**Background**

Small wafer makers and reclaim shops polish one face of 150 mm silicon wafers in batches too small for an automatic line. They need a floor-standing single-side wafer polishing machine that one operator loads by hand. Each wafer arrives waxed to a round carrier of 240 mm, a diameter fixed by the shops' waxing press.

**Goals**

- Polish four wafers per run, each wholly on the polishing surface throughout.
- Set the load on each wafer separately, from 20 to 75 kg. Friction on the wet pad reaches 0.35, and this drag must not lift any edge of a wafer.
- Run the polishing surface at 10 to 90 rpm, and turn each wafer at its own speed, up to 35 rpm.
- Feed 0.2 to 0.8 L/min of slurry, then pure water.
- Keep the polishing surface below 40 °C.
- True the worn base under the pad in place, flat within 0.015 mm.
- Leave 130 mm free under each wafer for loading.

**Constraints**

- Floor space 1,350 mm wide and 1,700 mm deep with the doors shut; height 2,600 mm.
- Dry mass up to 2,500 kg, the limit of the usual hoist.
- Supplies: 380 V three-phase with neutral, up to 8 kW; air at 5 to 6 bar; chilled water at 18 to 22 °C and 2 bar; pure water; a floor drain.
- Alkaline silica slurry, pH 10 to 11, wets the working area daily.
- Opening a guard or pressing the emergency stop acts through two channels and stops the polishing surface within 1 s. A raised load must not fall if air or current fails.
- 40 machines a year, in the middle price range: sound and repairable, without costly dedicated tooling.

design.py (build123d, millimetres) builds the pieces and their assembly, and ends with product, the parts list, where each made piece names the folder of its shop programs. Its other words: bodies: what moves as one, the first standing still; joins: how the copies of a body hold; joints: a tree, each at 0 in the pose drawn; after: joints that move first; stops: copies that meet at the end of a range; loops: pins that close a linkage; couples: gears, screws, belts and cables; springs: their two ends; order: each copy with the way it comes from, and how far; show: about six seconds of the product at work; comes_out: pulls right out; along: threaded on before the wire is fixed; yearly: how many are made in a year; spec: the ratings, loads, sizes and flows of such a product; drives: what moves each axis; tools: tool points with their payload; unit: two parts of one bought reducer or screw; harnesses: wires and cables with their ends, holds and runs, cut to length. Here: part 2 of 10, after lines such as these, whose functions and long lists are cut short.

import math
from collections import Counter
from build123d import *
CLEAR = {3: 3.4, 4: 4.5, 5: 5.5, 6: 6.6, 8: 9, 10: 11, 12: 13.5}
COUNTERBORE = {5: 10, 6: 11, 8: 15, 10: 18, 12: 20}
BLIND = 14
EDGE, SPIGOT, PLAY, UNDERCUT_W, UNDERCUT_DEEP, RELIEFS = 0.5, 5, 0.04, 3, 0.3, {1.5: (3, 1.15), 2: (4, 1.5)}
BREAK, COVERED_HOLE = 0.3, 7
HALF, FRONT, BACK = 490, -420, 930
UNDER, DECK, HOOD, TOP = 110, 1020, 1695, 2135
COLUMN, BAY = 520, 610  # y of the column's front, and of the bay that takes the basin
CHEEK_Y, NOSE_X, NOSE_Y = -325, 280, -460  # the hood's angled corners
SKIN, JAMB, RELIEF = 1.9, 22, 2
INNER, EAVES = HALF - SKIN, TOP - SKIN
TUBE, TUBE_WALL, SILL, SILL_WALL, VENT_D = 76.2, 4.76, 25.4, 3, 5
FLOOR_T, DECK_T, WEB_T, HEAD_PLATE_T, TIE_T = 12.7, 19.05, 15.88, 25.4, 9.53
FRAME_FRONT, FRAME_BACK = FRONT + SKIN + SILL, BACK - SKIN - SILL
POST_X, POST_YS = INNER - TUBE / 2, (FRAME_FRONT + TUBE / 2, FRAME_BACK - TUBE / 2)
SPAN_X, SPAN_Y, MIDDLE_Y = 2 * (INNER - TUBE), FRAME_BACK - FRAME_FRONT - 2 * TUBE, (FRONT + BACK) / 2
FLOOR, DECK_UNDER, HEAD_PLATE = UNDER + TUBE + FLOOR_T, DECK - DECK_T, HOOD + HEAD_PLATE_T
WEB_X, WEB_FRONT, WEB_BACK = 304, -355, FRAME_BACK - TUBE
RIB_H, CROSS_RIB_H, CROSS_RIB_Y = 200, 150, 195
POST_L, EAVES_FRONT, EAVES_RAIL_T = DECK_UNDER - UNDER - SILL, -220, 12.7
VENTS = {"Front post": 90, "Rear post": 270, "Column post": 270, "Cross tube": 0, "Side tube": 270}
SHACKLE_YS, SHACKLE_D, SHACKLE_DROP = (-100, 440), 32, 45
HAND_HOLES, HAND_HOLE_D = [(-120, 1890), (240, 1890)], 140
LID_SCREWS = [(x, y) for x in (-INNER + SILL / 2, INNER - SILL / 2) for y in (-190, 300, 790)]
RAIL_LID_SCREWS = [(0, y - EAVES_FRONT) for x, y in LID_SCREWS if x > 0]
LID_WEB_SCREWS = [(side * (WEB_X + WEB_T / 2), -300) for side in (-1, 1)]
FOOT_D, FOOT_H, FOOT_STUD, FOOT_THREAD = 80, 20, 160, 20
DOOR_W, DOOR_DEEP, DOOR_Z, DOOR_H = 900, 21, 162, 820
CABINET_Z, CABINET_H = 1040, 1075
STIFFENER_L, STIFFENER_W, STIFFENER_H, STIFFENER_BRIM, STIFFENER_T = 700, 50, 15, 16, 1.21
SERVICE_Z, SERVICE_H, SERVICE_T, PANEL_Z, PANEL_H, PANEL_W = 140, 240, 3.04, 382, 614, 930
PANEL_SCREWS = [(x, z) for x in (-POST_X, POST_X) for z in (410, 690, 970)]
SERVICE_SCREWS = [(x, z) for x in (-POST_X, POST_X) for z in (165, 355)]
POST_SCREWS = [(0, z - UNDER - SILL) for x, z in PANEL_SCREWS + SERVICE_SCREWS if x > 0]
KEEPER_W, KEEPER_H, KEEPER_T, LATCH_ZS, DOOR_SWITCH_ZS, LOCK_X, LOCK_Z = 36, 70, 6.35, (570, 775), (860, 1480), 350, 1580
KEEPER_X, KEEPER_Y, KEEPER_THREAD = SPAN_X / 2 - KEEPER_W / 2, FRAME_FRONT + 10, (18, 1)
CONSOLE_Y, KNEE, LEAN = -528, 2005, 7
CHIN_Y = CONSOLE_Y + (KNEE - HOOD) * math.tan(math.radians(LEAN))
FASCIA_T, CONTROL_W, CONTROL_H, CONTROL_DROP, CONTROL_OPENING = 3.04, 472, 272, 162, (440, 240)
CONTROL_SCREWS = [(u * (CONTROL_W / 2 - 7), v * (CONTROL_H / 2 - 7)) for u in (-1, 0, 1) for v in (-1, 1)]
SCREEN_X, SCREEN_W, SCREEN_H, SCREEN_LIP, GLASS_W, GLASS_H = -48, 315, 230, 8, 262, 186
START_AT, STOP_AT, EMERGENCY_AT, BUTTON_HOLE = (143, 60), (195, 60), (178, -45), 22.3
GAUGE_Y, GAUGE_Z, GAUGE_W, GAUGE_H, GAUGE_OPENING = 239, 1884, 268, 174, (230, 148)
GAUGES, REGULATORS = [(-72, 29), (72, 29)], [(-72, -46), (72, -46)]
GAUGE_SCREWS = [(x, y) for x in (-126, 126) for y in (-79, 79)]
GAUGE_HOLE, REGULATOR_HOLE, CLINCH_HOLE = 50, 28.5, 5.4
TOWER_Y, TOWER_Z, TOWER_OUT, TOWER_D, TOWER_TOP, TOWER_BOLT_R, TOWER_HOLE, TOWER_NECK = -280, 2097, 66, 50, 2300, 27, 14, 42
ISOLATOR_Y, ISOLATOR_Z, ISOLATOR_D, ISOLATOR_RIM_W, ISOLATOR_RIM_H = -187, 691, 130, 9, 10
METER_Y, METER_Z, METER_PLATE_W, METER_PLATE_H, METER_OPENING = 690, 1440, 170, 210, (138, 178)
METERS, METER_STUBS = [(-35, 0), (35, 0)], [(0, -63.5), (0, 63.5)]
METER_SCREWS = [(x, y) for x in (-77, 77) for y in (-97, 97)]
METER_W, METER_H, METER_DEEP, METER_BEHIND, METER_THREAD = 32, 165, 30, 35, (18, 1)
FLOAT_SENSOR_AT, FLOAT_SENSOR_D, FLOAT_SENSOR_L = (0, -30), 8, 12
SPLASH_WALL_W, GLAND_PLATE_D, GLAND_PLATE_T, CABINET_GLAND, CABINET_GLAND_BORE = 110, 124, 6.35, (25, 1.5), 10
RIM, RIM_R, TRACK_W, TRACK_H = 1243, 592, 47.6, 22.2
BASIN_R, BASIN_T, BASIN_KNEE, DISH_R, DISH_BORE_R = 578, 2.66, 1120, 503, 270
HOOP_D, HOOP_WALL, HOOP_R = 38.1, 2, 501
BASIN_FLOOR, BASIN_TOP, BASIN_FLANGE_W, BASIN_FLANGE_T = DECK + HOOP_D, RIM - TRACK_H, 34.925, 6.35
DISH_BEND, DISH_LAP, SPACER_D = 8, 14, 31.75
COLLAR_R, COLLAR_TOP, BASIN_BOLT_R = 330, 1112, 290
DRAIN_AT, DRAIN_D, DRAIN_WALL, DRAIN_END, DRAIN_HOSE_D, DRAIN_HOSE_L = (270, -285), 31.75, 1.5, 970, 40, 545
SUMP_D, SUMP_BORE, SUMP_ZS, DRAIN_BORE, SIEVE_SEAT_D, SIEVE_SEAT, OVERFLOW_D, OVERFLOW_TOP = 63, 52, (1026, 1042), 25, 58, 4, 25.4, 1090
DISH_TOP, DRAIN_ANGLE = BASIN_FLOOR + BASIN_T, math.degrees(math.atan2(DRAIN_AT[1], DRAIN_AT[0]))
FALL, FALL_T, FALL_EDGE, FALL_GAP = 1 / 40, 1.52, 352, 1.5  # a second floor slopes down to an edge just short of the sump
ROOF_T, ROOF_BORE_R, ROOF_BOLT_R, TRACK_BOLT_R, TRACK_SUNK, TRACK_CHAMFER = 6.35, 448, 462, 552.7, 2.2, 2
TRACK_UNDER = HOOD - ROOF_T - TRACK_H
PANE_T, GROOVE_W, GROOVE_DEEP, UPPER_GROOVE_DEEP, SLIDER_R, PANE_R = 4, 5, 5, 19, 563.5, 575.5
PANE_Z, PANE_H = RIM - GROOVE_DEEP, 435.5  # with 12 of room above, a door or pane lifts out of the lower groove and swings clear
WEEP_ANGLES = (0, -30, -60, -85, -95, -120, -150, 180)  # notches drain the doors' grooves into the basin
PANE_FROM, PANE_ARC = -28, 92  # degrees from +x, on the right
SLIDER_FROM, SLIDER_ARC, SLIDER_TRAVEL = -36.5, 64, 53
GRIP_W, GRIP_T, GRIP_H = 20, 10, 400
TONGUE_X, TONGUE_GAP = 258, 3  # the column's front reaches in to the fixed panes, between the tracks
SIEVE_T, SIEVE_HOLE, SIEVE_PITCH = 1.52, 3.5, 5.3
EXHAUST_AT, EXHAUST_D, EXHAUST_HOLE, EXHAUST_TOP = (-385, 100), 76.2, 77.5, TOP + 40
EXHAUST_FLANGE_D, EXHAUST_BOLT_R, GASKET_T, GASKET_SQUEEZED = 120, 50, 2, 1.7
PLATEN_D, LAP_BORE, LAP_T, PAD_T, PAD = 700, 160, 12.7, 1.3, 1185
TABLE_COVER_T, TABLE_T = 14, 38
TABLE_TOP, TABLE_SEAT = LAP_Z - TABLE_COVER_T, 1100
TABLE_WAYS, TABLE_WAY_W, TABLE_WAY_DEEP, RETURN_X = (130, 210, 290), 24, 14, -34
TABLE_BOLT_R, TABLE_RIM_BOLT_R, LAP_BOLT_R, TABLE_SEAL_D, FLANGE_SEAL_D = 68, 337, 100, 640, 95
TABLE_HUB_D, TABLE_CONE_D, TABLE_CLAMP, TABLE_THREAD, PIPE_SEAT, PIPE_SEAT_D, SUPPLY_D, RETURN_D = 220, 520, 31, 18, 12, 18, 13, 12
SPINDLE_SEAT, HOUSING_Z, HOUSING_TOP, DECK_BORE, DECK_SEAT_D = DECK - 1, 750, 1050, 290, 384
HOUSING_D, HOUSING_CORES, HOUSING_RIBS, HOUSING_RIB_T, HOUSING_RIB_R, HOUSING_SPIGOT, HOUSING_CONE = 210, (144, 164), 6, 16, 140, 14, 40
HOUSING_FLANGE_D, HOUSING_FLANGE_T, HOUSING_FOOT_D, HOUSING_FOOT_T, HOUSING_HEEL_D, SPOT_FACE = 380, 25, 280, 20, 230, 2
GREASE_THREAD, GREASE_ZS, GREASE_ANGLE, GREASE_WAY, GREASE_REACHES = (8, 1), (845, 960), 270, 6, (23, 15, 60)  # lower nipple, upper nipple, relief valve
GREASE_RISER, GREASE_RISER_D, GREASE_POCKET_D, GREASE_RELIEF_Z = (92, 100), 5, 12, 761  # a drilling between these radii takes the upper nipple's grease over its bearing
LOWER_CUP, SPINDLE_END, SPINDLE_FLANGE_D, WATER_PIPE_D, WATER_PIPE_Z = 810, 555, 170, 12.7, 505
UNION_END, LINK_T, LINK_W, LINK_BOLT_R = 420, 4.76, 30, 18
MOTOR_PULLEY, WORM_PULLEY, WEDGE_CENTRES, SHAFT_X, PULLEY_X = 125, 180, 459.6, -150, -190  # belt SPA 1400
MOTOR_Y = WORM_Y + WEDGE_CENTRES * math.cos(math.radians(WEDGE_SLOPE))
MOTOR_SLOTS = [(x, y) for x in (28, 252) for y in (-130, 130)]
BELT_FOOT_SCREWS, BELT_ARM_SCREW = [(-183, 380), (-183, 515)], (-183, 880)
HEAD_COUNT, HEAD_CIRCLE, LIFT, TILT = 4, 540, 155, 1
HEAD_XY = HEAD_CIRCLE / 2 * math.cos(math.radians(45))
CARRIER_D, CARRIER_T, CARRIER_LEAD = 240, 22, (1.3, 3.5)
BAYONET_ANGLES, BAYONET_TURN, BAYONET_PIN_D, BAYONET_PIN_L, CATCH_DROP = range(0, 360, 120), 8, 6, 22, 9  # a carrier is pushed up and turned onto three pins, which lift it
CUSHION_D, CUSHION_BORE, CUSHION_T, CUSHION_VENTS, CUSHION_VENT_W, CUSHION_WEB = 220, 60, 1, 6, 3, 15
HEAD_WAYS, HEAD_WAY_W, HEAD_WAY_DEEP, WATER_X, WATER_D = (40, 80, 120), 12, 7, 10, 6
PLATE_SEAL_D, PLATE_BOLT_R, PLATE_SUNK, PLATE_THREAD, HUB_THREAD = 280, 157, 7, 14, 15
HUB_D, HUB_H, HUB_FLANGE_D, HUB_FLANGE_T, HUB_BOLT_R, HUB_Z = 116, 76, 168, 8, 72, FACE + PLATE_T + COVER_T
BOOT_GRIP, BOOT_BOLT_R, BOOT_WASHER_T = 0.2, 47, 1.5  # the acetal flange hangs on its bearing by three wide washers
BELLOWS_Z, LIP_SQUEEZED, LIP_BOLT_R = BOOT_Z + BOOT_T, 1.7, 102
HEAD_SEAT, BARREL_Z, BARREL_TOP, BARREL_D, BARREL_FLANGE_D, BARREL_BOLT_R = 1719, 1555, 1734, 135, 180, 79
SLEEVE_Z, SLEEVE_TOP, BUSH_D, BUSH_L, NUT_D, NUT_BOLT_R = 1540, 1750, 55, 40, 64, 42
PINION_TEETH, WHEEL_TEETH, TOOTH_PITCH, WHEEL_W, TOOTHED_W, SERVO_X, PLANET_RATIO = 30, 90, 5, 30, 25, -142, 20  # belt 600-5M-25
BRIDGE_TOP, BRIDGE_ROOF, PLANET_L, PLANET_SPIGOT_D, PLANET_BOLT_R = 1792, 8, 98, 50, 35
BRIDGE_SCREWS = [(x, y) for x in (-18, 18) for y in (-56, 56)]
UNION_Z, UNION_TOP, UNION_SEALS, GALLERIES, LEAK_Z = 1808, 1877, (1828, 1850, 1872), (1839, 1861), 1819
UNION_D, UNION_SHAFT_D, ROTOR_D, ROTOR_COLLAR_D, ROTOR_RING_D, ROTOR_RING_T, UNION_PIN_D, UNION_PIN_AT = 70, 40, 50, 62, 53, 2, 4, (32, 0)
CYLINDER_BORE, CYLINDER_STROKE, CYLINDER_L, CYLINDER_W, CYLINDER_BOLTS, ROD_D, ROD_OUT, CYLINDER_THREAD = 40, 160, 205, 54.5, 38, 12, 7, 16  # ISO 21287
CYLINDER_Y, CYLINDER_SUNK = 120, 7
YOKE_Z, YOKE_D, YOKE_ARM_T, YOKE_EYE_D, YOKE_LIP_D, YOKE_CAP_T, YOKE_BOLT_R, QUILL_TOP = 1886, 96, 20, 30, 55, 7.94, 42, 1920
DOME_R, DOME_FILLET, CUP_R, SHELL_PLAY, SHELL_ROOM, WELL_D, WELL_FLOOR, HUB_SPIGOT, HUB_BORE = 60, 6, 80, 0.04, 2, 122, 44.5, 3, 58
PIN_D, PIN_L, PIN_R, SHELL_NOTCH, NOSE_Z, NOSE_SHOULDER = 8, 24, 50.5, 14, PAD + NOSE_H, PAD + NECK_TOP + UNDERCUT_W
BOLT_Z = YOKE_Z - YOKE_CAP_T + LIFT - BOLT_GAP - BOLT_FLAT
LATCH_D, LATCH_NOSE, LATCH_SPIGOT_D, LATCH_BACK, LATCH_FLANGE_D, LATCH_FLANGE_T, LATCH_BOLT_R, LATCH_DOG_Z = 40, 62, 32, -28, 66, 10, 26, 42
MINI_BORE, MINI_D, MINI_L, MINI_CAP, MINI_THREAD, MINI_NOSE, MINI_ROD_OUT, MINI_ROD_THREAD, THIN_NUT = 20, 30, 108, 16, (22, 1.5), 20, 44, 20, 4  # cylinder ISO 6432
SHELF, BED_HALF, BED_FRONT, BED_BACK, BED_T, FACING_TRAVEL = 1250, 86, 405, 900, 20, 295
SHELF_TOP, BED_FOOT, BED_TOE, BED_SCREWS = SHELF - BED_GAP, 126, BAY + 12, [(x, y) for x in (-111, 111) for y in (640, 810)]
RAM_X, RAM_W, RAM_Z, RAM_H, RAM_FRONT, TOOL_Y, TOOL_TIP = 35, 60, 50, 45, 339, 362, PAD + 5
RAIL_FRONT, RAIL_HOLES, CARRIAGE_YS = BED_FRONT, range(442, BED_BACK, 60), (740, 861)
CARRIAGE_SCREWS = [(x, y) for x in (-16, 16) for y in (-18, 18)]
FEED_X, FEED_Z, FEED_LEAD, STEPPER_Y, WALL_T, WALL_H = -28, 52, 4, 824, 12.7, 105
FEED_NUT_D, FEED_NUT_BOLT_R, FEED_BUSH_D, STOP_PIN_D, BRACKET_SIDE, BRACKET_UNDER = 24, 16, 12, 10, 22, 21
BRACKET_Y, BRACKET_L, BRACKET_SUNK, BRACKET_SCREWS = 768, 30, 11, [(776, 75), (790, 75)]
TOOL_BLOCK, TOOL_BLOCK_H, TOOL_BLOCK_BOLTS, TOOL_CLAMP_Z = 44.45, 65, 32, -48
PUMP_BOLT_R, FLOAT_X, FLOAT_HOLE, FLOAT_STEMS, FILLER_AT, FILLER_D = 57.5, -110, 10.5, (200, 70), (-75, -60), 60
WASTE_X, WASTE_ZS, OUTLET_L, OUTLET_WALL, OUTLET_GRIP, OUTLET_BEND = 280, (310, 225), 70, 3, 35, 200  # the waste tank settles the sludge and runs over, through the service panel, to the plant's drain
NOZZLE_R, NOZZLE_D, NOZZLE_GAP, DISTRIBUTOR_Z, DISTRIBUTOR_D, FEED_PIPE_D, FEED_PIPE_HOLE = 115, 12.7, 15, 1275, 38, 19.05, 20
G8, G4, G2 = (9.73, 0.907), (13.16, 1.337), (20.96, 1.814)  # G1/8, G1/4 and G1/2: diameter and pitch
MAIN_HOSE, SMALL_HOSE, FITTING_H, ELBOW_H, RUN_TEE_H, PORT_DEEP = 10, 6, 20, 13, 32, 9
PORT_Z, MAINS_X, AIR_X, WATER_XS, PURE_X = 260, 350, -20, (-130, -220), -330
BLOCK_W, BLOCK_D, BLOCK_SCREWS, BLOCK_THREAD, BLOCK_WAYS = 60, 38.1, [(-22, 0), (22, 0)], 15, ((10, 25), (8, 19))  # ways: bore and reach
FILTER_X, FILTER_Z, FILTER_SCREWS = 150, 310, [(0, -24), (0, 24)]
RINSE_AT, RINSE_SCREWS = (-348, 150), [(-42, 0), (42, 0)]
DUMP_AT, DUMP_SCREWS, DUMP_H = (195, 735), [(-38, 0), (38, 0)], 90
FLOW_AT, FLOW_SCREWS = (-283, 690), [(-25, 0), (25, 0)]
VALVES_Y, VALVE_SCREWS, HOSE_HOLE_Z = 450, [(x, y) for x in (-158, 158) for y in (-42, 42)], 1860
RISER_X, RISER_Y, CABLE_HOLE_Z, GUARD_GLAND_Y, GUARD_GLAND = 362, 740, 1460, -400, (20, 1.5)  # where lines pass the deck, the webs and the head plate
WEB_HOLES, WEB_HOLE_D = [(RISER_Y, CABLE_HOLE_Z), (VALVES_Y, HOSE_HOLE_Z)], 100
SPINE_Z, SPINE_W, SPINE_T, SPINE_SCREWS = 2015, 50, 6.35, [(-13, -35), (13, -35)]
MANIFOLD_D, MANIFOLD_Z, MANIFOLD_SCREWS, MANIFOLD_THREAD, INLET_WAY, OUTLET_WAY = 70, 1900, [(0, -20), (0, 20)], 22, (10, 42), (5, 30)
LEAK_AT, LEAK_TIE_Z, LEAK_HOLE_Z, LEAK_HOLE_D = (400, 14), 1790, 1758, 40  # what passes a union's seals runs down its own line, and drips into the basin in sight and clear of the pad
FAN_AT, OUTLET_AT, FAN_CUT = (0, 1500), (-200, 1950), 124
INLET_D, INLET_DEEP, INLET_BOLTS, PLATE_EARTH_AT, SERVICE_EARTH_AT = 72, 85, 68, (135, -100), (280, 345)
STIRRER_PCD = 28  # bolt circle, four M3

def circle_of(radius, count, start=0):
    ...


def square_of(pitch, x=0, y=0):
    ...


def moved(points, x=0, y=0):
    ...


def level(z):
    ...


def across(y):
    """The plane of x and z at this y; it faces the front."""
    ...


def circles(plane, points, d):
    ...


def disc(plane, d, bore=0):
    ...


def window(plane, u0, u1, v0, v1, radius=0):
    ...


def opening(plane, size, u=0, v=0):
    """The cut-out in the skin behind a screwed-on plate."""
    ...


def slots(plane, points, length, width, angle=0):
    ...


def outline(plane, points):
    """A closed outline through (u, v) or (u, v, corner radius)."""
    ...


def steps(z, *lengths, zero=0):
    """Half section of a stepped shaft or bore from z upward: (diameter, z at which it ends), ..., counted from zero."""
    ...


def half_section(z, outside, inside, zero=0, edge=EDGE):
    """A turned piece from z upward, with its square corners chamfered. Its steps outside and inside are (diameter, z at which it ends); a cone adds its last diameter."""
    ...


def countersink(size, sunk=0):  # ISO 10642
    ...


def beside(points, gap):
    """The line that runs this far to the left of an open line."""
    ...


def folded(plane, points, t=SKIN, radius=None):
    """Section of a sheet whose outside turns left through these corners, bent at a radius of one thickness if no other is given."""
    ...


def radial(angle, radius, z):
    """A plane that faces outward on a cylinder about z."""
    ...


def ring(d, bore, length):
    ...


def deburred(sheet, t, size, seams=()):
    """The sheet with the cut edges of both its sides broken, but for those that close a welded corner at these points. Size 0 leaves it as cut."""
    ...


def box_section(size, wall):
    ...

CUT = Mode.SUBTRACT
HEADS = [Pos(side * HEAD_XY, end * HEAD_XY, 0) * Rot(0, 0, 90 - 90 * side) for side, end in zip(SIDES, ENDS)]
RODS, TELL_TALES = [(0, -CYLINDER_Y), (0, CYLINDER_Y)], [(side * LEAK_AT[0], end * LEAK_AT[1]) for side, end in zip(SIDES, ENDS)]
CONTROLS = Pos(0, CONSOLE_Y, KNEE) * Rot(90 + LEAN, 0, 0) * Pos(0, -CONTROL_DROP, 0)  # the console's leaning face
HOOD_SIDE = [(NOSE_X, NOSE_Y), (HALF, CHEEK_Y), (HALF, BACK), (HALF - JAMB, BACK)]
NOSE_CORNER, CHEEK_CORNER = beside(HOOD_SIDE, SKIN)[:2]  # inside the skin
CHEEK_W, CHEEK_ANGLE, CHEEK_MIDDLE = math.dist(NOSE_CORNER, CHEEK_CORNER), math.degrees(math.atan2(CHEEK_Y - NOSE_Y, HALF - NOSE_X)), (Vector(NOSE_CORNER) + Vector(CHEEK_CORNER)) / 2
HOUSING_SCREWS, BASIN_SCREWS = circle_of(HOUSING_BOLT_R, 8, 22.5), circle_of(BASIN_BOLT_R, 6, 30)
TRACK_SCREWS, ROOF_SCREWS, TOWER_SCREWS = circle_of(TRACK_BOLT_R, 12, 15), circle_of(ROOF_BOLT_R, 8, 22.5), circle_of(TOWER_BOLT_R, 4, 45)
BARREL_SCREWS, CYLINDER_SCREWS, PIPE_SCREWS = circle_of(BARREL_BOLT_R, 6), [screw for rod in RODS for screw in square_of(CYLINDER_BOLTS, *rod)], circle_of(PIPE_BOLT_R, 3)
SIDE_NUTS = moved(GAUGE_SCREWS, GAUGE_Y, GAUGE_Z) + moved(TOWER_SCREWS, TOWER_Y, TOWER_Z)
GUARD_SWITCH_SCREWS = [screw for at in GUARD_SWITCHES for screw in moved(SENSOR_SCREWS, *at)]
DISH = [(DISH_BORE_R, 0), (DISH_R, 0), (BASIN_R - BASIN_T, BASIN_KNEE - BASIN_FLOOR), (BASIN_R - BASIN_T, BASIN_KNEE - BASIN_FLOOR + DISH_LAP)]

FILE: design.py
TABLE_SCREWS, LAP_DOWELS, LAP_EYES = circle_of(TABLE_BOLT_R, 6, 30), circle_of(LAP_BOLT_R, 3, 90), circle_of(LAP_BOLT_R, 3, 30)
LAP_SCREWS = circle_of(LAP_BOLT_R, 6) + circle_of(sum(TABLE_WAYS[1:]) / 2, 8, 10) + circle_of(TABLE_RIM_BOLT_R, 12)
PLATE_SCREWS, HUB_SCREWS, LIP_SCREWS, WATER_BORES = circle_of(PLATE_BOLT_R, 8, 22.5), circle_of(HUB_BOLT_R, 4, 45), circle_of(LIP_BOLT_R, 6), circle_of(WATER_X, 2)
BOOT_SCREWS, DRIVE_PINS, BREATHER_ANGLES = circle_of(BOOT_BOLT_R, 3), circle_of(PIN_R, 2, 90), range(30, 360, 60)
NUT_SCREWS, YOKE_SCREWS, PLANET_SCREWS = circle_of(NUT_BOLT_R, 4, 45), circle_of(YOKE_BOLT_R, 4, 45), circle_of(PLANET_BOLT_R, 4, 45)
PUMP_SCREWS, FEED_NUT_SCREWS, STOP_PIN_AT = circle_of(PUMP_BOLT_R, 4, 45), circle_of(FEED_NUT_BOLT_R, 4, 45), (FEED_X, BRACKET_Y - FACING_TRAVEL - STOP_PIN_D / 2)
EXHAUST_SCREWS, STIRRER_SCREWS, TOOL_BLOCK_SCREWS = circle_of(EXHAUST_BOLT_R, 4, 45), circle_of(STIRRER_PCD / 2, 4, 45), square_of(TOOL_BLOCK_BOLTS)
RAM_SCREWS = [at for y in CARRIAGE_YS for at in moved(CARRIAGE_SCREWS, 0, y - TOOL_Y)]
LATCH_SCREWS, LATCH_SEATS = circle_of(LATCH_BOLT_R, 4, 45), [(y, BOLT_Z - DECK) for y in (-HEAD_XY, HEAD_XY)]
WEB_THREADS = [at for seat in LATCH_SEATS for at in moved(LATCH_SCREWS, *seat)]
METER_SIDE = Plane((-HALF, METER_Y, METER_Z), (0, -1, 0), (-1, 0, 0))
CATCH_Z = CARRIER_T + CUSHION_T - CATCH_DROP  # where pins and plunger meet a carrier's rim
CARRIER_RIM = moved([(-1, 0), (0, 1), (0, CARRIER_T - CARRIER_LEAD[1]), (-CARRIER_LEAD[0], CARRIER_T)], CARRIER_D / 2)
TABLE_UNDERSIDE = [(0, 0), (SPINDLE_FLANGE_D / 2, 0), (SPINDLE_FLANGE_D / 2, -SPIGOT), (TABLE_HUB_D / 2, -SPIGOT), *((d / 2, TABLE_TOP - TABLE_T - TABLE_SEAT) for d in (TABLE_CONE_D, PLATEN_D))]

# Ports face outward; an elbow in one points along its x
CYLINDER_PORTS = [Plane((-CYLINDER_W / 2, 0, z), (0, 0, -1), (-1, 0, 0)) for z in (8, CYLINDER_L - 8)]
GREASE_PORTS = [radial(GREASE_ANGLE, HOUSING_D / 2 - SPOT_FACE, z - HOUSING_Z) for z in GREASE_ZS]
RELIEF_PORT = radial(GREASE_ANGLE, HOUSING_FOOT_D / 2 - SPOT_FACE, GREASE_RELIEF_Z - HOUSING_Z)
RISER_FOOT, RISER_HEAD = (radial(GREASE_ANGLE, r, z - HOUSING_Z).origin for r, z in zip(GREASE_RISER, (GREASE_ZS[1] - GREASE_WAY, HOUSING_TOP)))
HEAD_UNION_PORTS = [radial(225, UNION_D / 2 - 1.5, z - UNION_Z) for z in (LEAK_Z, *GALLERIES)]
DOME_PORTS = [Plane(Rot(0, math.degrees(math.asin(x / DOME_R)), 0)).offset(DOME_R) for x, y in WATER_BORES]
PLATEN_UNION_PORTS = [radial(135, 33, z) for z in (28, 62)]
MANIFOLD_OUTLETS = [radial(45 + 90 * k, MANIFOLD_D / 2 - 2, z + LIFT / 2 - MANIFOLD_Z) for k in range(HEAD_COUNT) for z in GALLERIES]
MANIFOLD_INLETS = [radial(90, MANIFOLD_D / 2 - 2, z + LIFT / 2 - MANIFOLD_Z) for z in GALLERIES]
BLOCK_PORTS = [across(-BLOCK_D), Plane((0, -24, BLOCK_D / 2))]
FILTER_PORTS = [Plane((-47, -30, 0), (0, -1, 0), (-1, 0, 0)), Plane((47, -30, 0), (0, 0, 1), (1, 0, 0))]
REGULATOR_PORTS = [Plane((21 * u, 21 * v, -38), (0, 0, -1), (u, v, 0)) for u, v in ((-1, 0), (1, 0), (0, 1))]  # in, out, gauge
PUMP_PORT, PIPE_PORT = radial(0, 70, 27), Plane((0, 0, HEAD_PLATE + 32 - DISTRIBUTOR_Z), (0, 1, 0))
RINSE_PORTS = [Plane((x, 30 * way, 22), z_dir=(0, way, 0)) for x, way in ((0, -1), (18, 1), (-18, 1))]  # slurry, pure water, out
METER_PORTS = [-Plane((x, y, -METER_BEHIND)) for x, y in METER_STUBS]  # in, out
DUMP_PORTS, DUMP_SOCKET = [Plane((-10, y, DUMP_H)) for y in (25, -25)], Plane((16, -25, DUMP_H))  # in, out
FLOW_PORTS = [Plane((0, 35 * way, 20), z_dir=(0, way, 0)) for way in (-1, 1)]
VALVE_OUTLETS = [Plane((x, -55, 15), z_dir=(0, -1, 0)) for x in range(-105, 106, 30)]
VALVE_SOCKETS = [Plane((port.origin.X, -52, 48), (1, 0, 0), (0, -1, 0)) for port in VALVE_OUTLETS[::2]]  # for the reed switches
VALVE_FEEDS, VALVE_INLET = [Plane((136, y, 45)) for y in (-40, -24, -8, 8)], Plane((136, 34, 45))
LATCH_OUTLETS, MINI_PORT, TEE_ARMS = [radial(angle, 150, 20) for angle in (0, 180)], radial(90, MINI_D / 2 - 1, -MINI_CAP / 2), [radial(angle, FITTING_H, ELBOW_H) for angle in (0, 180)]


def drive_screws(w, h, d):
    return [(u, v) for u in ((7 - w / 2, w / 2 - 7) if w > 100 else (0,)) for v in (6 - h / 2, h / 2 - 6)]


def port_hole(port, size, bore, reach):
    """A tapped port with its spot face, and the drilling behind it."""
    with BuildPart() as hole:
        revolve(steps(-reach, (bore, -PORT_DEEP), (size[0], 0), (round(size[0]) + 7, 3)), Axis.Z)
    return port.location * hole.part


def drilling(plane, d, depth):
    """The hole that a twist drill leaves under a face."""
    with BuildPart() as hole:
        revolve(outline(Plane.XZ, [(0, 0), (0, -depth - 0.3 * d), (d / 2, -depth), (d / 2, 0)]), Axis.Z)
    return plane.location * hole.part


def reamed_socket(plane, d, depth):
    """A blind reamed hole under a face; its drill goes a little deeper."""
    with BuildPart() as hole:
        revolve(steps(-depth - 1, (d - 0.2, -depth), (d, 0)), Axis.Z)
    return plane.location * hole.part


def hose_socket(port, hose, reach):
    """The room for a tube between its nipple and its nut, and the drilling through the nipple."""
    with BuildPart() as socket:
        revolve(steps(-reach, (0.6 * hose, -0.5), (hose, 0)), Axis.Z)
        extrude(disc(Plane.XY, hose, hose - 2), -10)
    return port.location * socket.part


def at_heads(points):
    return [tuple((head * Pos(x, y, 0)).position)[:2] for head in HEADS for x, y in points]


# Frame


def make_foot_block():
    with BuildPart() as block:
        extrude(window(Plane.XY, -TUBE / 2, TUBE / 2, -TUBE / 2, TUBE / 2, 2 * TUBE_WALL), SILL)
        extrude(disc(Plane.XY, FOOT_THREAD), SILL, mode=CUT)
    return block.part


def frame_tube(z0, z1, vent):
    """Both ends are welded shut, so it has a vent in the middle of the wall at this angle."""
    with BuildPart() as tube:
        extrude(level(z0) * box_section(TUBE, TUBE_WALL), z1 - z0)
        extrude(disc(radial(vent, TUBE / 2, (z0 + z1) / 2), VENT_D), -TUBE_WALL, mode=CUT)
    return tube.part


def make_front_post():
    return frame_tube(0, POST_L, VENTS["Front post"])


def make_rear_post():
    with BuildPart() as post:
        add(frame_tube(0, POST_L, VENTS["Rear post"]))
        extrude(circles(across(TUBE / 2), POST_SCREWS, 5), TUBE_WALL, mode=CUT)
    return post.part


def make_column_post():
    return frame_tube(0, EAVES - DECK, VENTS["Column post"])


def make_cross_tube():
    return frame_tube(-SPAN_X / 2, SPAN_X / 2, VENTS["Cross tube"])


def make_side_tube():
    return frame_tube(-SPAN_Y / 2, SPAN_Y / 2, VENTS["Side tube"])


def make_sill():
    with BuildPart() as sill:
        extrude(box_section(SILL, SILL_WALL), INNER - SKIN, both=True)
    return sill.part


def make_eaves_rail():
    with BuildPart() as rail:
        extrude(window(across(0), -SILL / 2, SILL / 2, -EAVES_RAIL_T, 0), EAVES_FRONT - WEB_BACK)
        extrude(circles(Plane.XY, RAIL_LID_SCREWS, 5), -EAVES_RAIL_T, mode=CUT)
    return rail.part


def make_floor_plate():
    lap = 20  # on the tubes below
    with BuildPart() as plate:
        extrude(window(Plane.XY, -SPAN_X / 2, SPAN_X / 2, POST_YS[0] - lap, POST_YS[1]), FLOOR_T)
        extrude(window(Plane.XY, -SPAN_X / 2 - lap, SPAN_X / 2 + lap, FRAME_FRONT + TUBE, WEB_BACK), FLOOR_T)
        extrude(circles(Plane.XY, moved(MOTOR_SLOTS, SHAFT_X, MOTOR_Y), 12), FLOOR_T, mode=CUT)
        extrude(circles(Plane.XY, moved(RINSE_SCREWS, *RINSE_AT) + moved(FLOW_SCREWS, *FLOW_AT) + moved(DUMP_SCREWS, *DUMP_AT), 6), FLOOR_T, mode=CUT)
        extrude(circles(Plane.XY, BELT_FOOT_SCREWS, 8), FLOOR_T, mode=CUT)
    return plate.part


def make_deck(edge=BREAK):
    with BuildPart() as deck:
        extrude(window(Plane.XY, -INNER, INNER, FRONT + SKIN, BACK - SKIN, 3), DECK_T)
        extrude(slots(Plane.XY, [(-RISER_X, RISER_Y), (RISER_X, RISER_Y)], 140, 80, 90), DECK_T, mode=CUT)  # hoses on the left, cables and air on the right
        if edge:
            chamfer(deck.faces().filter_by(Plane.XY).edges(), edge)
        revolve(steps(0, (DECK_BORE, SPINDLE_SEAT - DECK_UNDER), (DECK_SEAT_D, DECK_T)), Axis.Z, mode=CUT)  # seat of the spindle housing
        extrude(circles(Plane.XY, HOUSING_SCREWS, 12), DECK_T, mode=CUT)
        extrude(circles(Plane.XY, BASIN_SCREWS, 8), DECK_T, mode=CUT)
        extrude(circles(Plane.XY, [DRAIN_AT], 36), DECK_T, mode=CUT)
    return deck.part


def make_deck_rib():
    with BuildPart() as rib:
        extrude(outline(Plane.YZ, [(-SPAN_Y / 2, 0), (-SPAN_Y / 2, -TUBE), (100 - SPAN_Y / 2, -RIB_H), (SPAN_Y / 2 - 100, -RIB_H), (SPAN_Y / 2, -TUBE), (SPAN_Y / 2, 0)]), WEB_T)
    return rib.part


def make_cross_rib():
    with BuildPart() as rib:
        extrude(window(Plane.XZ, -WEB_X, WEB_X, -CROSS_RIB_H, 0), WEB_T / 2, both=True)
        extrude(circles(Plane.XZ, [(-WEB_X, 0), (WEB_X, 0)], 40), WEB_T / 2, both=True, mode=CUT)  # clear of the deck ribs' welds
        extrude(circles(Plane.XZ, moved([BELT_ARM_SCREW], 0, -DECK_UNDER), 8), WEB_T / 2, both=True, mode=CUT)
    return rib.part


def make_web():
    """One side of the column and of the overhead beam."""
    beam, top, throat = HEAD_PLATE - DECK, EAVES - DECK, COLUMN + SKIN
    with BuildPart() as web:
        extrude(outline(Plane.YZ, [(throat, 0), (WEB_BACK, 0), (WEB_BACK, top), (WEB_FRONT, top), (WEB_FRONT, beam), (throat, beam)]), WEB_T)
        extrude(circles(Plane.YZ, moved(HAND_HOLES, 0, -DECK), HAND_HOLE_D), WEB_T, mode=CUT)
        extrude(circles(Plane.YZ, LATCH_SEATS, LATCH_SPIGOT_D), WEB_T, mode=CUT)
        extrude(circles(Plane.YZ, WEB_THREADS, 6), WEB_T, mode=CUT)
        extrude(circles(Plane.YZ, [(y, top - SHACKLE_DROP) for y in SHACKLE_YS], SHACKLE_D), WEB_T, mode=CUT)  # the machine is lifted here, with its lid off
        extrude(circles(Plane.YZ, moved(WEB_HOLES, 0, -DECK), WEB_HOLE_D), WEB_T, mode=CUT)
        extrude(circles(Plane.YZ, [(0, LEAK_HOLE_Z - DECK)], LEAK_HOLE_D), WEB_T, mode=CUT)
        extrude(circles(level(top), [(WEB_T / 2, LID_WEB_SCREWS[0][1])], 5), -BLIND, mode=CUT)
    return web.part


def make_head_plate():
    right = [NOSE_CORNER, (*CHEEK_CORNER, 4), (INNER, COLUMN), (WEB_X, COLUMN), (WEB_X, BAY + SKIN)]
    with BuildPart() as plate:
        extrude(outline(Plane.XY, right + [(-p[0], *p[1:]) for p in right[::-1]]), HEAD_PLATE_T)
        extrude(circles(Plane.XY, at_heads([(0, 0)]), BARREL_D), HEAD_PLATE_T, mode=CUT)
        extrude(circles(level(HEAD_SEAT - HOOD), at_heads([(0, 0)]), BARREL_FLANGE_D + 2), 5, mode=CUT)
        extrude(circles(Plane.XY, at_heads(BARREL_SCREWS), 8), HEAD_PLATE_T, mode=CUT)
        extrude(circles(level(HEAD_PLATE_T), at_heads(moved(BRIDGE_SCREWS, SERVO_X)), 6), -BLIND, mode=CUT)
        extrude(circles(Plane.XY, at_heads(CYLINDER_SCREWS), CLEAR[6]), HEAD_PLATE_T, mode=CUT)
        extrude(circles(Plane.XY, at_heads(CYLINDER_SCREWS), COUNTERBORE[6]), CYLINDER_SUNK, mode=CUT)
        extrude(circles(Plane.XY, ROOF_SCREWS, 6), BLIND, mode=CUT)
        extrude(disc(Plane.XY, FEED_PIPE_HOLE), HEAD_PLATE_T, mode=CUT)
        extrude(circles(Plane.XY, [EXHAUST_AT], EXHAUST_HOLE), HEAD_PLATE_T, mode=CUT)
        extrude(circles(level(HEAD_PLATE_T), PIPE_SCREWS + moved(EXHAUST_SCREWS, *EXHAUST_AT), 5), -BLIND, mode=CUT)
        extrude(circles(level(HEAD_PLATE_T), moved(VALVE_SCREWS, 0, VALVES_Y), 6), -BLIND, mode=CUT)
        extrude(circles(Plane.XY, [(0, GUARD_GLAND_Y)], GUARD_GLAND[0]), HEAD_PLATE_T, mode=CUT)
        extrude(circles(Plane.XY, TELL_TALES, G8[0]), HEAD_PLATE_T, mode=CUT)
    return plate.part


def make_beam_tie():
    with BuildPart() as tie:
        extrude(window(Plane.XZ, -WEB_X, WEB_X, 0, EAVES - HEAD_PLATE), -TIE_T)
        extrude(slots(Plane.XZ, [(0, SPINE_Z + 35 - HEAD_PLATE)], 240, 80), -TIE_T, mode=CUT)  # cables
        extrude(circles(Plane.XZ, moved(SPINE_SCREWS, 0, SPINE_Z - HEAD_PLATE), 6), -TIE_T, mode=CUT)
    return tie.part


def make_splash_wall():
    """It closes the wet duct from the left web to the column's post, from deck to lid."""
    with BuildPart() as wall:
        extrude(window(Plane.XZ, -SPLASH_WALL_W, 0, 0, EAVES - DECK), SKIN)
    return wall.part


def make_gland_plate():
    return ring(GLAND_PLATE_D, CABINET_GLAND[0], GLAND_PLATE_T)


def make_shelf():
    with BuildPart() as shelf:
        extrude(window(Plane.XY, -WEB_X, WEB_X, SKIN, WEB_BACK - BAY), -DECK_T)
        extrude(circles(Plane.XY, moved(BED_SCREWS, 0, -BAY), 8), -DECK_T, mode=CUT)
    return shelf.part


def make_shelf_rib():
    with BuildPart() as rib:
        extrude(window(Plane.YZ, SKIN, WEB_BACK - BAY, 0, SHELF_TOP - DECK_T - DECK), WEB_T / 2, both=True)
    return rib.part


# Skin


def side_skin():
    """A whole side from one sheet: both jambs and the column's front are folded from it."""
    rear = HOOD_SIDE[2:]
    with BuildPart() as skin:
        extrude(folded(level(UNDER), [(HALF - JAMB, FRONT), (HALF, FRONT), *rear]), DECK - UNDER)
        extrude(folded(level(DECK), [(HALF, COLUMN + 3 * SKIN), *rear]), HOOD - DECK)
        extrude(folded(level(DECK + RELIEF), [(WEB_X, COLUMN), (HALF, COLUMN), *rear]), HOOD - DECK - 2 * RELIEF)
        extrude(window(across(COLUMN), TONGUE_X, WEB_X, RIM + TONGUE_GAP, TRACK_UNDER - TONGUE_GAP), -SKIN)
        extrude(folded(level(HOOD), [(HALF, CHEEK_CORNER[1]), *rear]), EAVES - HOOD)
    return skin.part


def make_right_skin(edge=BREAK):
    face = Plane.YZ.offset(HALF)
    with BuildPart() as skin:
        add(side_skin())
        extrude(opening(face, GAUGE_OPENING, GAUGE_Y, GAUGE_Z), -SKIN, mode=CUT)
        extrude(circles(face, SIDE_NUTS, CLINCH_HOLE), -SKIN, mode=CUT)
        extrude(circles(face, [(TOWER_Y, TOWER_Z)], TOWER_HOLE), -SKIN, mode=CUT)
        extrude(circles(face, [(ISOLATOR_Y, ISOLATOR_Z)], BUTTON_HOLE), -SKIN, mode=CUT)
    return deburred(skin.part, SKIN, edge, seams=[(INNER, CHEEK_CORNER[1], KNEE)])


def make_left_skin(edge=BREAK):
    right = side_skin()
    with BuildPart() as skin:
        mirror(right, Plane.YZ)
        extrude(opening(METER_SIDE, METER_OPENING), -SKIN, mode=CUT)
        extrude(circles(METER_SIDE, METER_SCREWS, CLINCH_HOLE), -SKIN, mode=CUT)
    return deburred(skin.part, SKIN, edge, seams=[(-INNER, CHEEK_CORNER[1], KNEE)])


def make_hood_cheek():
    """An angled corner of the hood; the open corner to the side is welded and ground round."""
    with BuildPart() as cheek:
        extrude(window(Plane.XZ, -CHEEK_W / 2, CHEEK_W / 2, (HOOD - EAVES) / 2, (EAVES - HOOD) / 2), SKIN)
        chamfer(cheek.edges().group_by(Axis.Y)[0].sort_by(Axis.X)[1:], BREAK)  # the edge that is welded to the console stays square
    return cheek.part


def make_bay_panel():
    with BuildPart() as panel:
        extrude(window(Plane.XZ, -WEB_X, WEB_X, 0, HOOD - DECK), -SKIN)
        extrude(window(Plane.XZ, -BED_HALF - 5, BED_HALF + 5, SHELF - DECK - 2, SHELF - DECK + WALL_H + 3, 2), -SKIN, mode=CUT)  # for the facing unit
    return panel.part


def make_console(edge=BREAK):
    face = Plane(Pos(0, -NOSE_Y, -HOOD) * CONTROLS)
    with BuildPart() as console:
        extrude(folded(Plane.YZ, moved([(CONSOLE_Y, EAVES), (CONSOLE_Y, KNEE), (CHIN_Y, HOOD), (NOSE_CORNER[1], HOOD)], -NOSE_Y, -HOOD)), NOSE_X - SKIN, both=True)
        extrude(opening(face, CONTROL_OPENING), -SKIN, mode=CUT)
        extrude(circles(face, CONTROL_SCREWS, CLINCH_HOLE), -SKIN, mode=CUT)
    return deburred(console.part, SKIN, edge)


def make_console_cheek(edge=BREAK):
    with BuildPart() as cheek:
        extrude(outline(Plane.YZ, moved([(CONSOLE_Y, EAVES), (CONSOLE_Y, KNEE), (CHIN_Y, HOOD), (NOSE_Y, HOOD), (NOSE_Y, EAVES)], -NOSE_Y, -HOOD)), SKIN)
    return deburred(cheek.part, SKIN, edge, seams=[(x, 0, KNEE - HOOD) for x in (0, SKIN)])


def make_lid(edge=BREAK):
    right = [(NOSE_X, CONSOLE_Y), (NOSE_X, NOSE_Y), (HALF, CHEEK_Y, 4), (HALF, BACK, 4)]
    with BuildPart() as lid:
        extrude(outline(Plane.XY, right + [(-p[0], *p[1:]) for p in right[::-1]]), SKIN)
        extrude(circles(Plane.XY, LID_SCREWS + LID_WEB_SCREWS, 6), SKIN, mode=CUT)
        extrude(circles(Plane.XY, [EXHAUST_AT], EXHAUST_HOLE + 2), SKIN, mode=CUT)
    return deburred(lid.part, SKIN, edge)


def door_pan(height):
    """A door with four folded edges; its face lies on y = 0 and its lower edge on z = 0."""
    half, bend = DOOR_W / 2, 2 * SKIN
    with BuildPart() as door:
        extrude(folded(level(bend), [(-half, DOOR_DEEP), (-half, 0), (half, 0), (half, DOOR_DEEP)]), height - 2 * bend)
        extrude(folded(Plane.YZ, [(DOOR_DEEP, height), (0, height), (0, 0), (DOOR_DEEP, 0)]), half - bend, both=True)
    return door.part


def make_front_door():
    return door_pan(DOOR_H)


def make_cabinet_door():
    with BuildPart() as door:
        add(door_pan(CABINET_H))
        extrude(circles(Plane.XZ, [(LOCK_X, LOCK_Z - CABINET_Z)], BUTTON_HOLE), -SKIN, mode=CUT)
        for x, z in (FAN_AT, OUTLET_AT):
            extrude(window(Plane.XZ, x - FAN_CUT / 2, x + FAN_CUT / 2, z - FAN_CUT / 2 - CABINET_Z, z + FAN_CUT / 2 - CABINET_Z), -SKIN, mode=CUT)
    return door.part


def make_door_stiffener():
    t, half, brim = STIFFENER_T, STIFFENER_W / 2, STIFFENER_W / 2 + STIFFENER_BRIM
    right = [(half - t, STIFFENER_H - t, t), (half - t, 0, 2 * t), (brim, 0), (brim, t), (half, t, t), (half, STIFFENER_H, 2 * t)]
    with BuildPart() as stiffener:
        extrude(outline(Plane.YZ, right + [(-p[0], *p[1:]) for p in right[::-1]]), STIFFENER_L / 2, both=True)
    return stiffener.part


def make_door_keeper():
    with BuildPart() as keeper:
        extrude(window(Plane.XY, -KEEPER_W / 2, KEEPER_W / 2, -KEEPER_H / 2, KEEPER_H / 2), -KEEPER_T)
        extrude(disc(Plane.XY, KEEPER_THREAD[0]), -KEEPER_T, mode=CUT)
    return keeper.part

def make_rear_panel(edge=BREAK):
    with BuildPart() as panel:
        extrude(window(Plane.XZ, -PANEL_W / 2, PANEL_W / 2, 0, PANEL_H, 3), -SKIN)
        extrude(circles(Plane.XZ, moved(PANEL_SCREWS, 0, -PANEL_Z), 6), -SKIN, mode=CUT)
        extrude(slots(Plane.XZ, [(x, z + 16 * k) for x in range(-260, 261, 130) for z in (40, 400) for k in range(7)], 110, 6), -SKIN, mode=CUT)  # air for the motor
    return deburred(panel.part, SKIN, edge)


def make_service_panel(edge=BREAK):
    with BuildPart() as panel:
        extrude(window(Plane.XZ, -PANEL_W / 2, PANEL_W / 2, 0, SERVICE_H, 3), -SERVICE_T)
        extrude(circles(Plane.XZ, moved(SERVICE_SCREWS, 0, -SERVICE_Z), 6), -SERVICE_T, mode=CUT)
        for x, d in ((MAINS_X, INLET_D + 0.5), (AIR_X, 20.3), (PURE_X, 20.3), *((x, 30) for x in WATER_XS)):
            extrude(circles(Plane.XZ, [(x, PORT_Z - SERVICE_Z)], d), -SERVICE_T, mode=CUT)
        extrude(circles(Plane.XZ, [at for x in WATER_XS for at in moved(BLOCK_SCREWS, x, PORT_Z - SERVICE_Z)] + moved(FILTER_SCREWS, FILTER_X, FILTER_Z - SERVICE_Z), CLEAR[5]), -SERVICE_T, mode=CUT)
        extrude(circles(Plane.XZ, square_of(INLET_BOLTS, MAINS_X, PORT_Z - SERVICE_Z), CLEAR[5]), -SERVICE_T, mode=CUT)
        extrude(circles(Plane.XZ, [(WASTE_X, WASTE_ZS[1] - SERVICE_Z)], DRAIN_D), -SERVICE_T, mode=CUT)
    return deburred(panel.part, SERVICE_T, edge)


def make_control_plate():
    w, h = SCREEN_W / 2 - SCREEN_LIP, SCREEN_H / 2 - SCREEN_LIP
    with BuildPart() as plate:
        extrude(window(Plane.XY, -CONTROL_W / 2, CONTROL_W / 2, -CONTROL_H / 2, CONTROL_H / 2, 3), FASCIA_T)
        chamfer(plate.edges().group_by(Axis.Z)[-1], BREAK)
        extrude(window(Plane.XY, SCREEN_X - w, SCREEN_X + w, -h, h), FASCIA_T, mode=CUT)
        extrude(circles(Plane.XY, [START_AT, STOP_AT, EMERGENCY_AT], BUTTON_HOLE), FASCIA_T, mode=CUT)  # IEC 60947-5-1, 22 mm
        for x, y in (START_AT, STOP_AT):
            extrude(window(Plane.XY, x - 1.6, x + 1.6, y, y + 24.1 - BUTTON_HOLE / 2), FASCIA_T, mode=CUT)  # notch against turning
        extrude(circles(Plane.XY, CONTROL_SCREWS, CLEAR[4]), FASCIA_T, mode=CUT)
    return plate.part


def make_gauge_plate():
    with BuildPart() as plate:
        extrude(window(Plane.XY, -GAUGE_W / 2, GAUGE_W / 2, -GAUGE_H / 2, GAUGE_H / 2, 3), FASCIA_T)
        extrude(circles(Plane.XY, GAUGES, GAUGE_HOLE), FASCIA_T, mode=CUT)
        extrude(circles(Plane.XY, REGULATORS, REGULATOR_HOLE), FASCIA_T, mode=CUT)
        extrude(circles(Plane.XY, GAUGE_SCREWS, CLEAR[4]), FASCIA_T, mode=CUT)
    return plate.part


def make_meter_plate():
    with BuildPart() as plate:
        extrude(window(Plane.XY, -METER_PLATE_W / 2, METER_PLATE_W / 2, -METER_PLATE_H / 2, METER_PLATE_H / 2, 3), FASCIA_T)
        extrude(circles(Plane.XY, [stub for at in METERS for stub in moved(METER_STUBS, *at)], METER_THREAD[0] + 0.5), FASCIA_T, mode=CUT)
        extrude(circles(Plane.XY, moved([FLOAT_SENSOR_AT], *METERS[0]), FLOAT_SENSOR_D + 1), FASCIA_T, mode=CUT)
        extrude(circles(Plane.XY, METER_SCREWS, CLEAR[4]), FASCIA_T, mode=CUT)
    return plate.part


# Basin and guard


def make_basin_dish():
    with BuildPart() as dish:
        revolve(folded(Plane.XZ, DISH, BASIN_T, DISH_BEND), Axis.Z)
        extrude(circles(Plane.XY, BASIN_SCREWS, CLEAR[8]), BASIN_T, mode=CUT)
        extrude(circles(Plane.XY, [DRAIN_AT], SUMP_D), BASIN_T, mode=CUT)
    return dish.part


def make_basin_fall():
    """It is welded all round to the dish and the collar. Its low edge is the y axis, and it widens as it climbs the dish's cone."""
    flare = FALL * (DISH[2][0] - DISH_R) / DISH[2][1]
    radius = (beside(DISH, BASIN_T)[1][0] + flare * FALL_EDGE) / (1 - flare**2)
    with BuildPart() as floor:
        extrude(circles(Plane.XY, [(-FALL_EDGE - flare * radius, 0)], 2 * (radius - FALL_GAP)), FALL_T)
        extrude(circles(Plane.XY, [(-FALL_EDGE, 0)], 2 * COLLAR_R + 0.6), FALL_T, mode=CUT)
        split(bisect_by=Plane.YZ, keep=Keep.BOTTOM)
    return floor.part


def make_basin_wall():
    with BuildPart() as wall:
        extrude(disc(Plane.XY, 2 * BASIN_R, 2 * (BASIN_R - BASIN_T)), BASIN_TOP - BASIN_KNEE)
        chamfer(wall.edges().filter_by(GeomType.CIRCLE), BREAK)
    return wall.part


def make_basin_collar():
    return ring(2 * COLLAR_R, 2 * (COLLAR_R - BASIN_T), COLLAR_TOP - BASIN_FLOOR - BASIN_T)


def make_basin_flange():
    with BuildPart() as flange:
        extrude(disc(Plane.XY, 2 * (BASIN_R - BASIN_T), 2 * (BASIN_R - BASIN_T - BASIN_FLANGE_W)), -BASIN_FLANGE_T)
        extrude(circles(Plane.XY, TRACK_SCREWS, 5), -BASIN_FLANGE_T, mode=CUT)
    return flange.part


def make_basin_hoop():
    with BuildPart() as hoop:
        revolve(disc(Plane.XZ.shift_origin((HOOP_R, 0, 0)), HOOP_D, HOOP_D - 2 * HOOP_WALL), Axis.Z)
    return hoop.part


def make_basin_spacer():
    return ring(SPACER_D, CLEAR[8], HOOP_D)


def make_drain_spigot():
    low, high = SUMP_ZS
    outside = [(DRAIN_D, low), (DRAIN_D, high, SUMP_D), (SUMP_D, DISH_TOP)]
    inside = [(DRAIN_BORE, low + SIEVE_SEAT), (DRAIN_BORE, high + SIEVE_SEAT, SUMP_BORE), (SUMP_BORE, DISH_TOP - SIEVE_SEAT), (SIEVE_SEAT_D, DISH_TOP)]
    with BuildPart() as spigot:
        revolve(half_section(DRAIN_END, outside, inside, DRAIN_END), Axis.Z)
    return spigot.part


def sieve(d, bore=0):
    """A perforated disc for the mouth of a tube."""
    holes = [at for k in range(int(d / 2 / SIEVE_PITCH + 0.4)) for at in circle_of(k * SIEVE_PITCH, 6 * k or 1)]
    with BuildPart() as plate:
        extrude(disc(Plane.XY, d, bore), SIEVE_T)
        extrude(circles(Plane.XY, [at for at in holes if not bore or 2 * math.hypot(*at) > bore + SIEVE_HOLE], SIEVE_HOLE), SIEVE_T, mode=CUT)
    return plate.part


def make_drain_sieve():  # it lies in the sump and holds back the shards of a broken wafer
    return sieve(SIEVE_SEAT_D - 1, OVERFLOW_D)


def make_overflow_pipe():  # it is the sieve's handle, and takes the flow below the collar's edge if the sieve is choked
    return ring(OVERFLOW_D, OVERFLOW_D - 2 * DRAIN_WALL, OVERFLOW_TOP - DISH_TOP + SIEVE_SEAT)


def make_exhaust_sieve():
    return sieve(EXHAUST_D - 2 * DRAIN_WALL)


def make_exhaust_pipe():  # it leads the mist out of the guard, to a 3 inch duct
    with BuildPart() as pipe:
        extrude(disc(Plane.XY, EXHAUST_D, EXHAUST_D - 2 * DRAIN_WALL), EXHAUST_TOP - HOOD)
        chamfer(pipe.edges().group_by(Axis.Z)[-1], BREAK)
    return pipe.part


def exhaust_ring(t):
    with BuildPart() as flange:
        extrude(disc(Plane.XY, EXHAUST_FLANGE_D, EXHAUST_D), t)
        extrude(circles(Plane.XY, EXHAUST_SCREWS, CLEAR[5]), t, mode=CUT)
    return flange.part


def make_exhaust_flange():
    return exhaust_ring(LINK_T)


def make_exhaust_gasket():
    return exhaust_ring(GASKET_T)


def grooved_track(deep):
    corner = math.sqrt(GROOVE_W**2 - PANE_T**2) / 2  # how far a pane's square end enters a groove's round end
    with BuildPart() as track:
        extrude(disc(Plane.XY, 2 * RIM_R, 2 * (RIM_R - TRACK_W)), TRACK_H)
        chamfer(track.edges().group_by(Axis.Z)[-1].sort_by(SortBy.LENGTH)[-1], TRACK_CHAMFER)
        with BuildSketch(level(TRACK_H)):
            for r, start, end in ((PANE_R, PANE_FROM, PANE_FROM + PANE_ARC), (SLIDER_R, SLIDER_FROM - SLIDER_TRAVEL, SLIDER_FROM + SLIDER_ARC)):
                short = math.degrees(corner / r)
                SlotArc(Edge.make_three_point_arc(*(circle_of(r, 1, a)[0] for a in (start + short, (start + end) / 2, end - short))), GROOVE_W)
            mirror(about=Plane.YZ)
        extrude(amount=-deep, mode=CUT)
        under, *_, top = track.edges().group_by(Axis.Z)
        chamfer([*under, *top.sort_by(SortBy.LENGTH)[:-1]], BREAK)
        with Locations(*[(x, y, TRACK_H) for x, y in TRACK_SCREWS]):
            CounterSinkHole(CLEAR[5] / 2, countersink(5, TRACK_SUNK) / 2, TRACK_H, 90)
    return track.part


def weep_notches():
    inner = RIM_R - TRACK_W
    return [Rot(0, 0, angle) * slots(level(TRACK_H), [((inner + SLIDER_R - 1) / 2, 0)], SLIDER_R - 1 - inner + GROOVE_W, GROOVE_W) for angle in WEEP_ANGLES]


def make_guard_track():
    """The basin's rim."""
    grooved = grooved_track(GROOVE_DEEP)
    with BuildPart() as track:
        add(grooved)
        for notch in weep_notches():
            extrude(notch, -GROOVE_DEEP, mode=CUT)
            extrude(Pos(0, 0, -BREAK) * notch, BREAK, taper=-45, mode=CUT)
    return track.part


def make_upper_track():
    """The ring under the hood, drawn with its grooves upward."""
    return grooved_track(UPPER_GROOVE_DEEP)


def make_guard_roof(edge=BREAK):
    with BuildPart() as roof:
        extrude(disc(Plane.XY, 2 * RIM_R, 2 * ROOF_BORE_R), ROOF_T)
        extrude(circles(Plane.XY, TRACK_SCREWS, 5), ROOF_T, mode=CUT)
        extrude(circles(Plane.XY, ROOF_SCREWS, CLEAR[6]), ROOF_T, mode=CUT)
        extrude(circles(Plane.XY, GUARD_SWITCH_SCREWS, 4), ROOF_T, mode=CUT)
    return deburred(roof.part, ROOF_T, edge)


def curved_pane(radius, arc):
    with BuildPart() as pane:
        revolve(window(Plane.XZ, radius - PANE_T / 2, radius + PANE_T / 2, 0, PANE_H), Axis.Z, arc)
    return pane.part


def make_guard_pane():
    return curved_pane(PANE_R, PANE_ARC)


def make_guard_door():
    return curved_pane(SLIDER_R, SLIDER_ARC)


def make_door_grip():
    with BuildPart() as grip:
        extrude(window(Plane.YZ, -GRIP_W / 2, GRIP_W / 2, -GRIP_H / 2, GRIP_H / 2, 3), GRIP_T)
    return grip.part


# Platen


def housing_body(foot, head):
    """The ribbed waist, which stays as cast, between these half sections of foot and head."""
    heel, seat, wall = HOUSING_FOOT_T + SPOT_FACE, SPINDLE_SEAT - HOUSING_Z, HOUSING_D / 2
    with BuildPart() as body:
        revolve(outline(Plane.XZ, [*foot, (wall, heel, 6), (wall, seat - HOUSING_CONE, 10), ((DECK_BORE - PLAY) / 2, seat - HOUSING_SPIGOT), *head]), Axis.Z)
        rib = outline(Plane.XZ, [(wall - 1, 2 * heel), (HOUSING_RIB_R, seat - HOUSING_SPIGOT), (wall - 1, seat - HOUSING_SPIGOT)])
        for k in range(HOUSING_RIBS):
            extrude(Rot(0, 0, 360 * k / HOUSING_RIBS) * rib, HOUSING_RIB_T / 2, both=True)
    return body.part
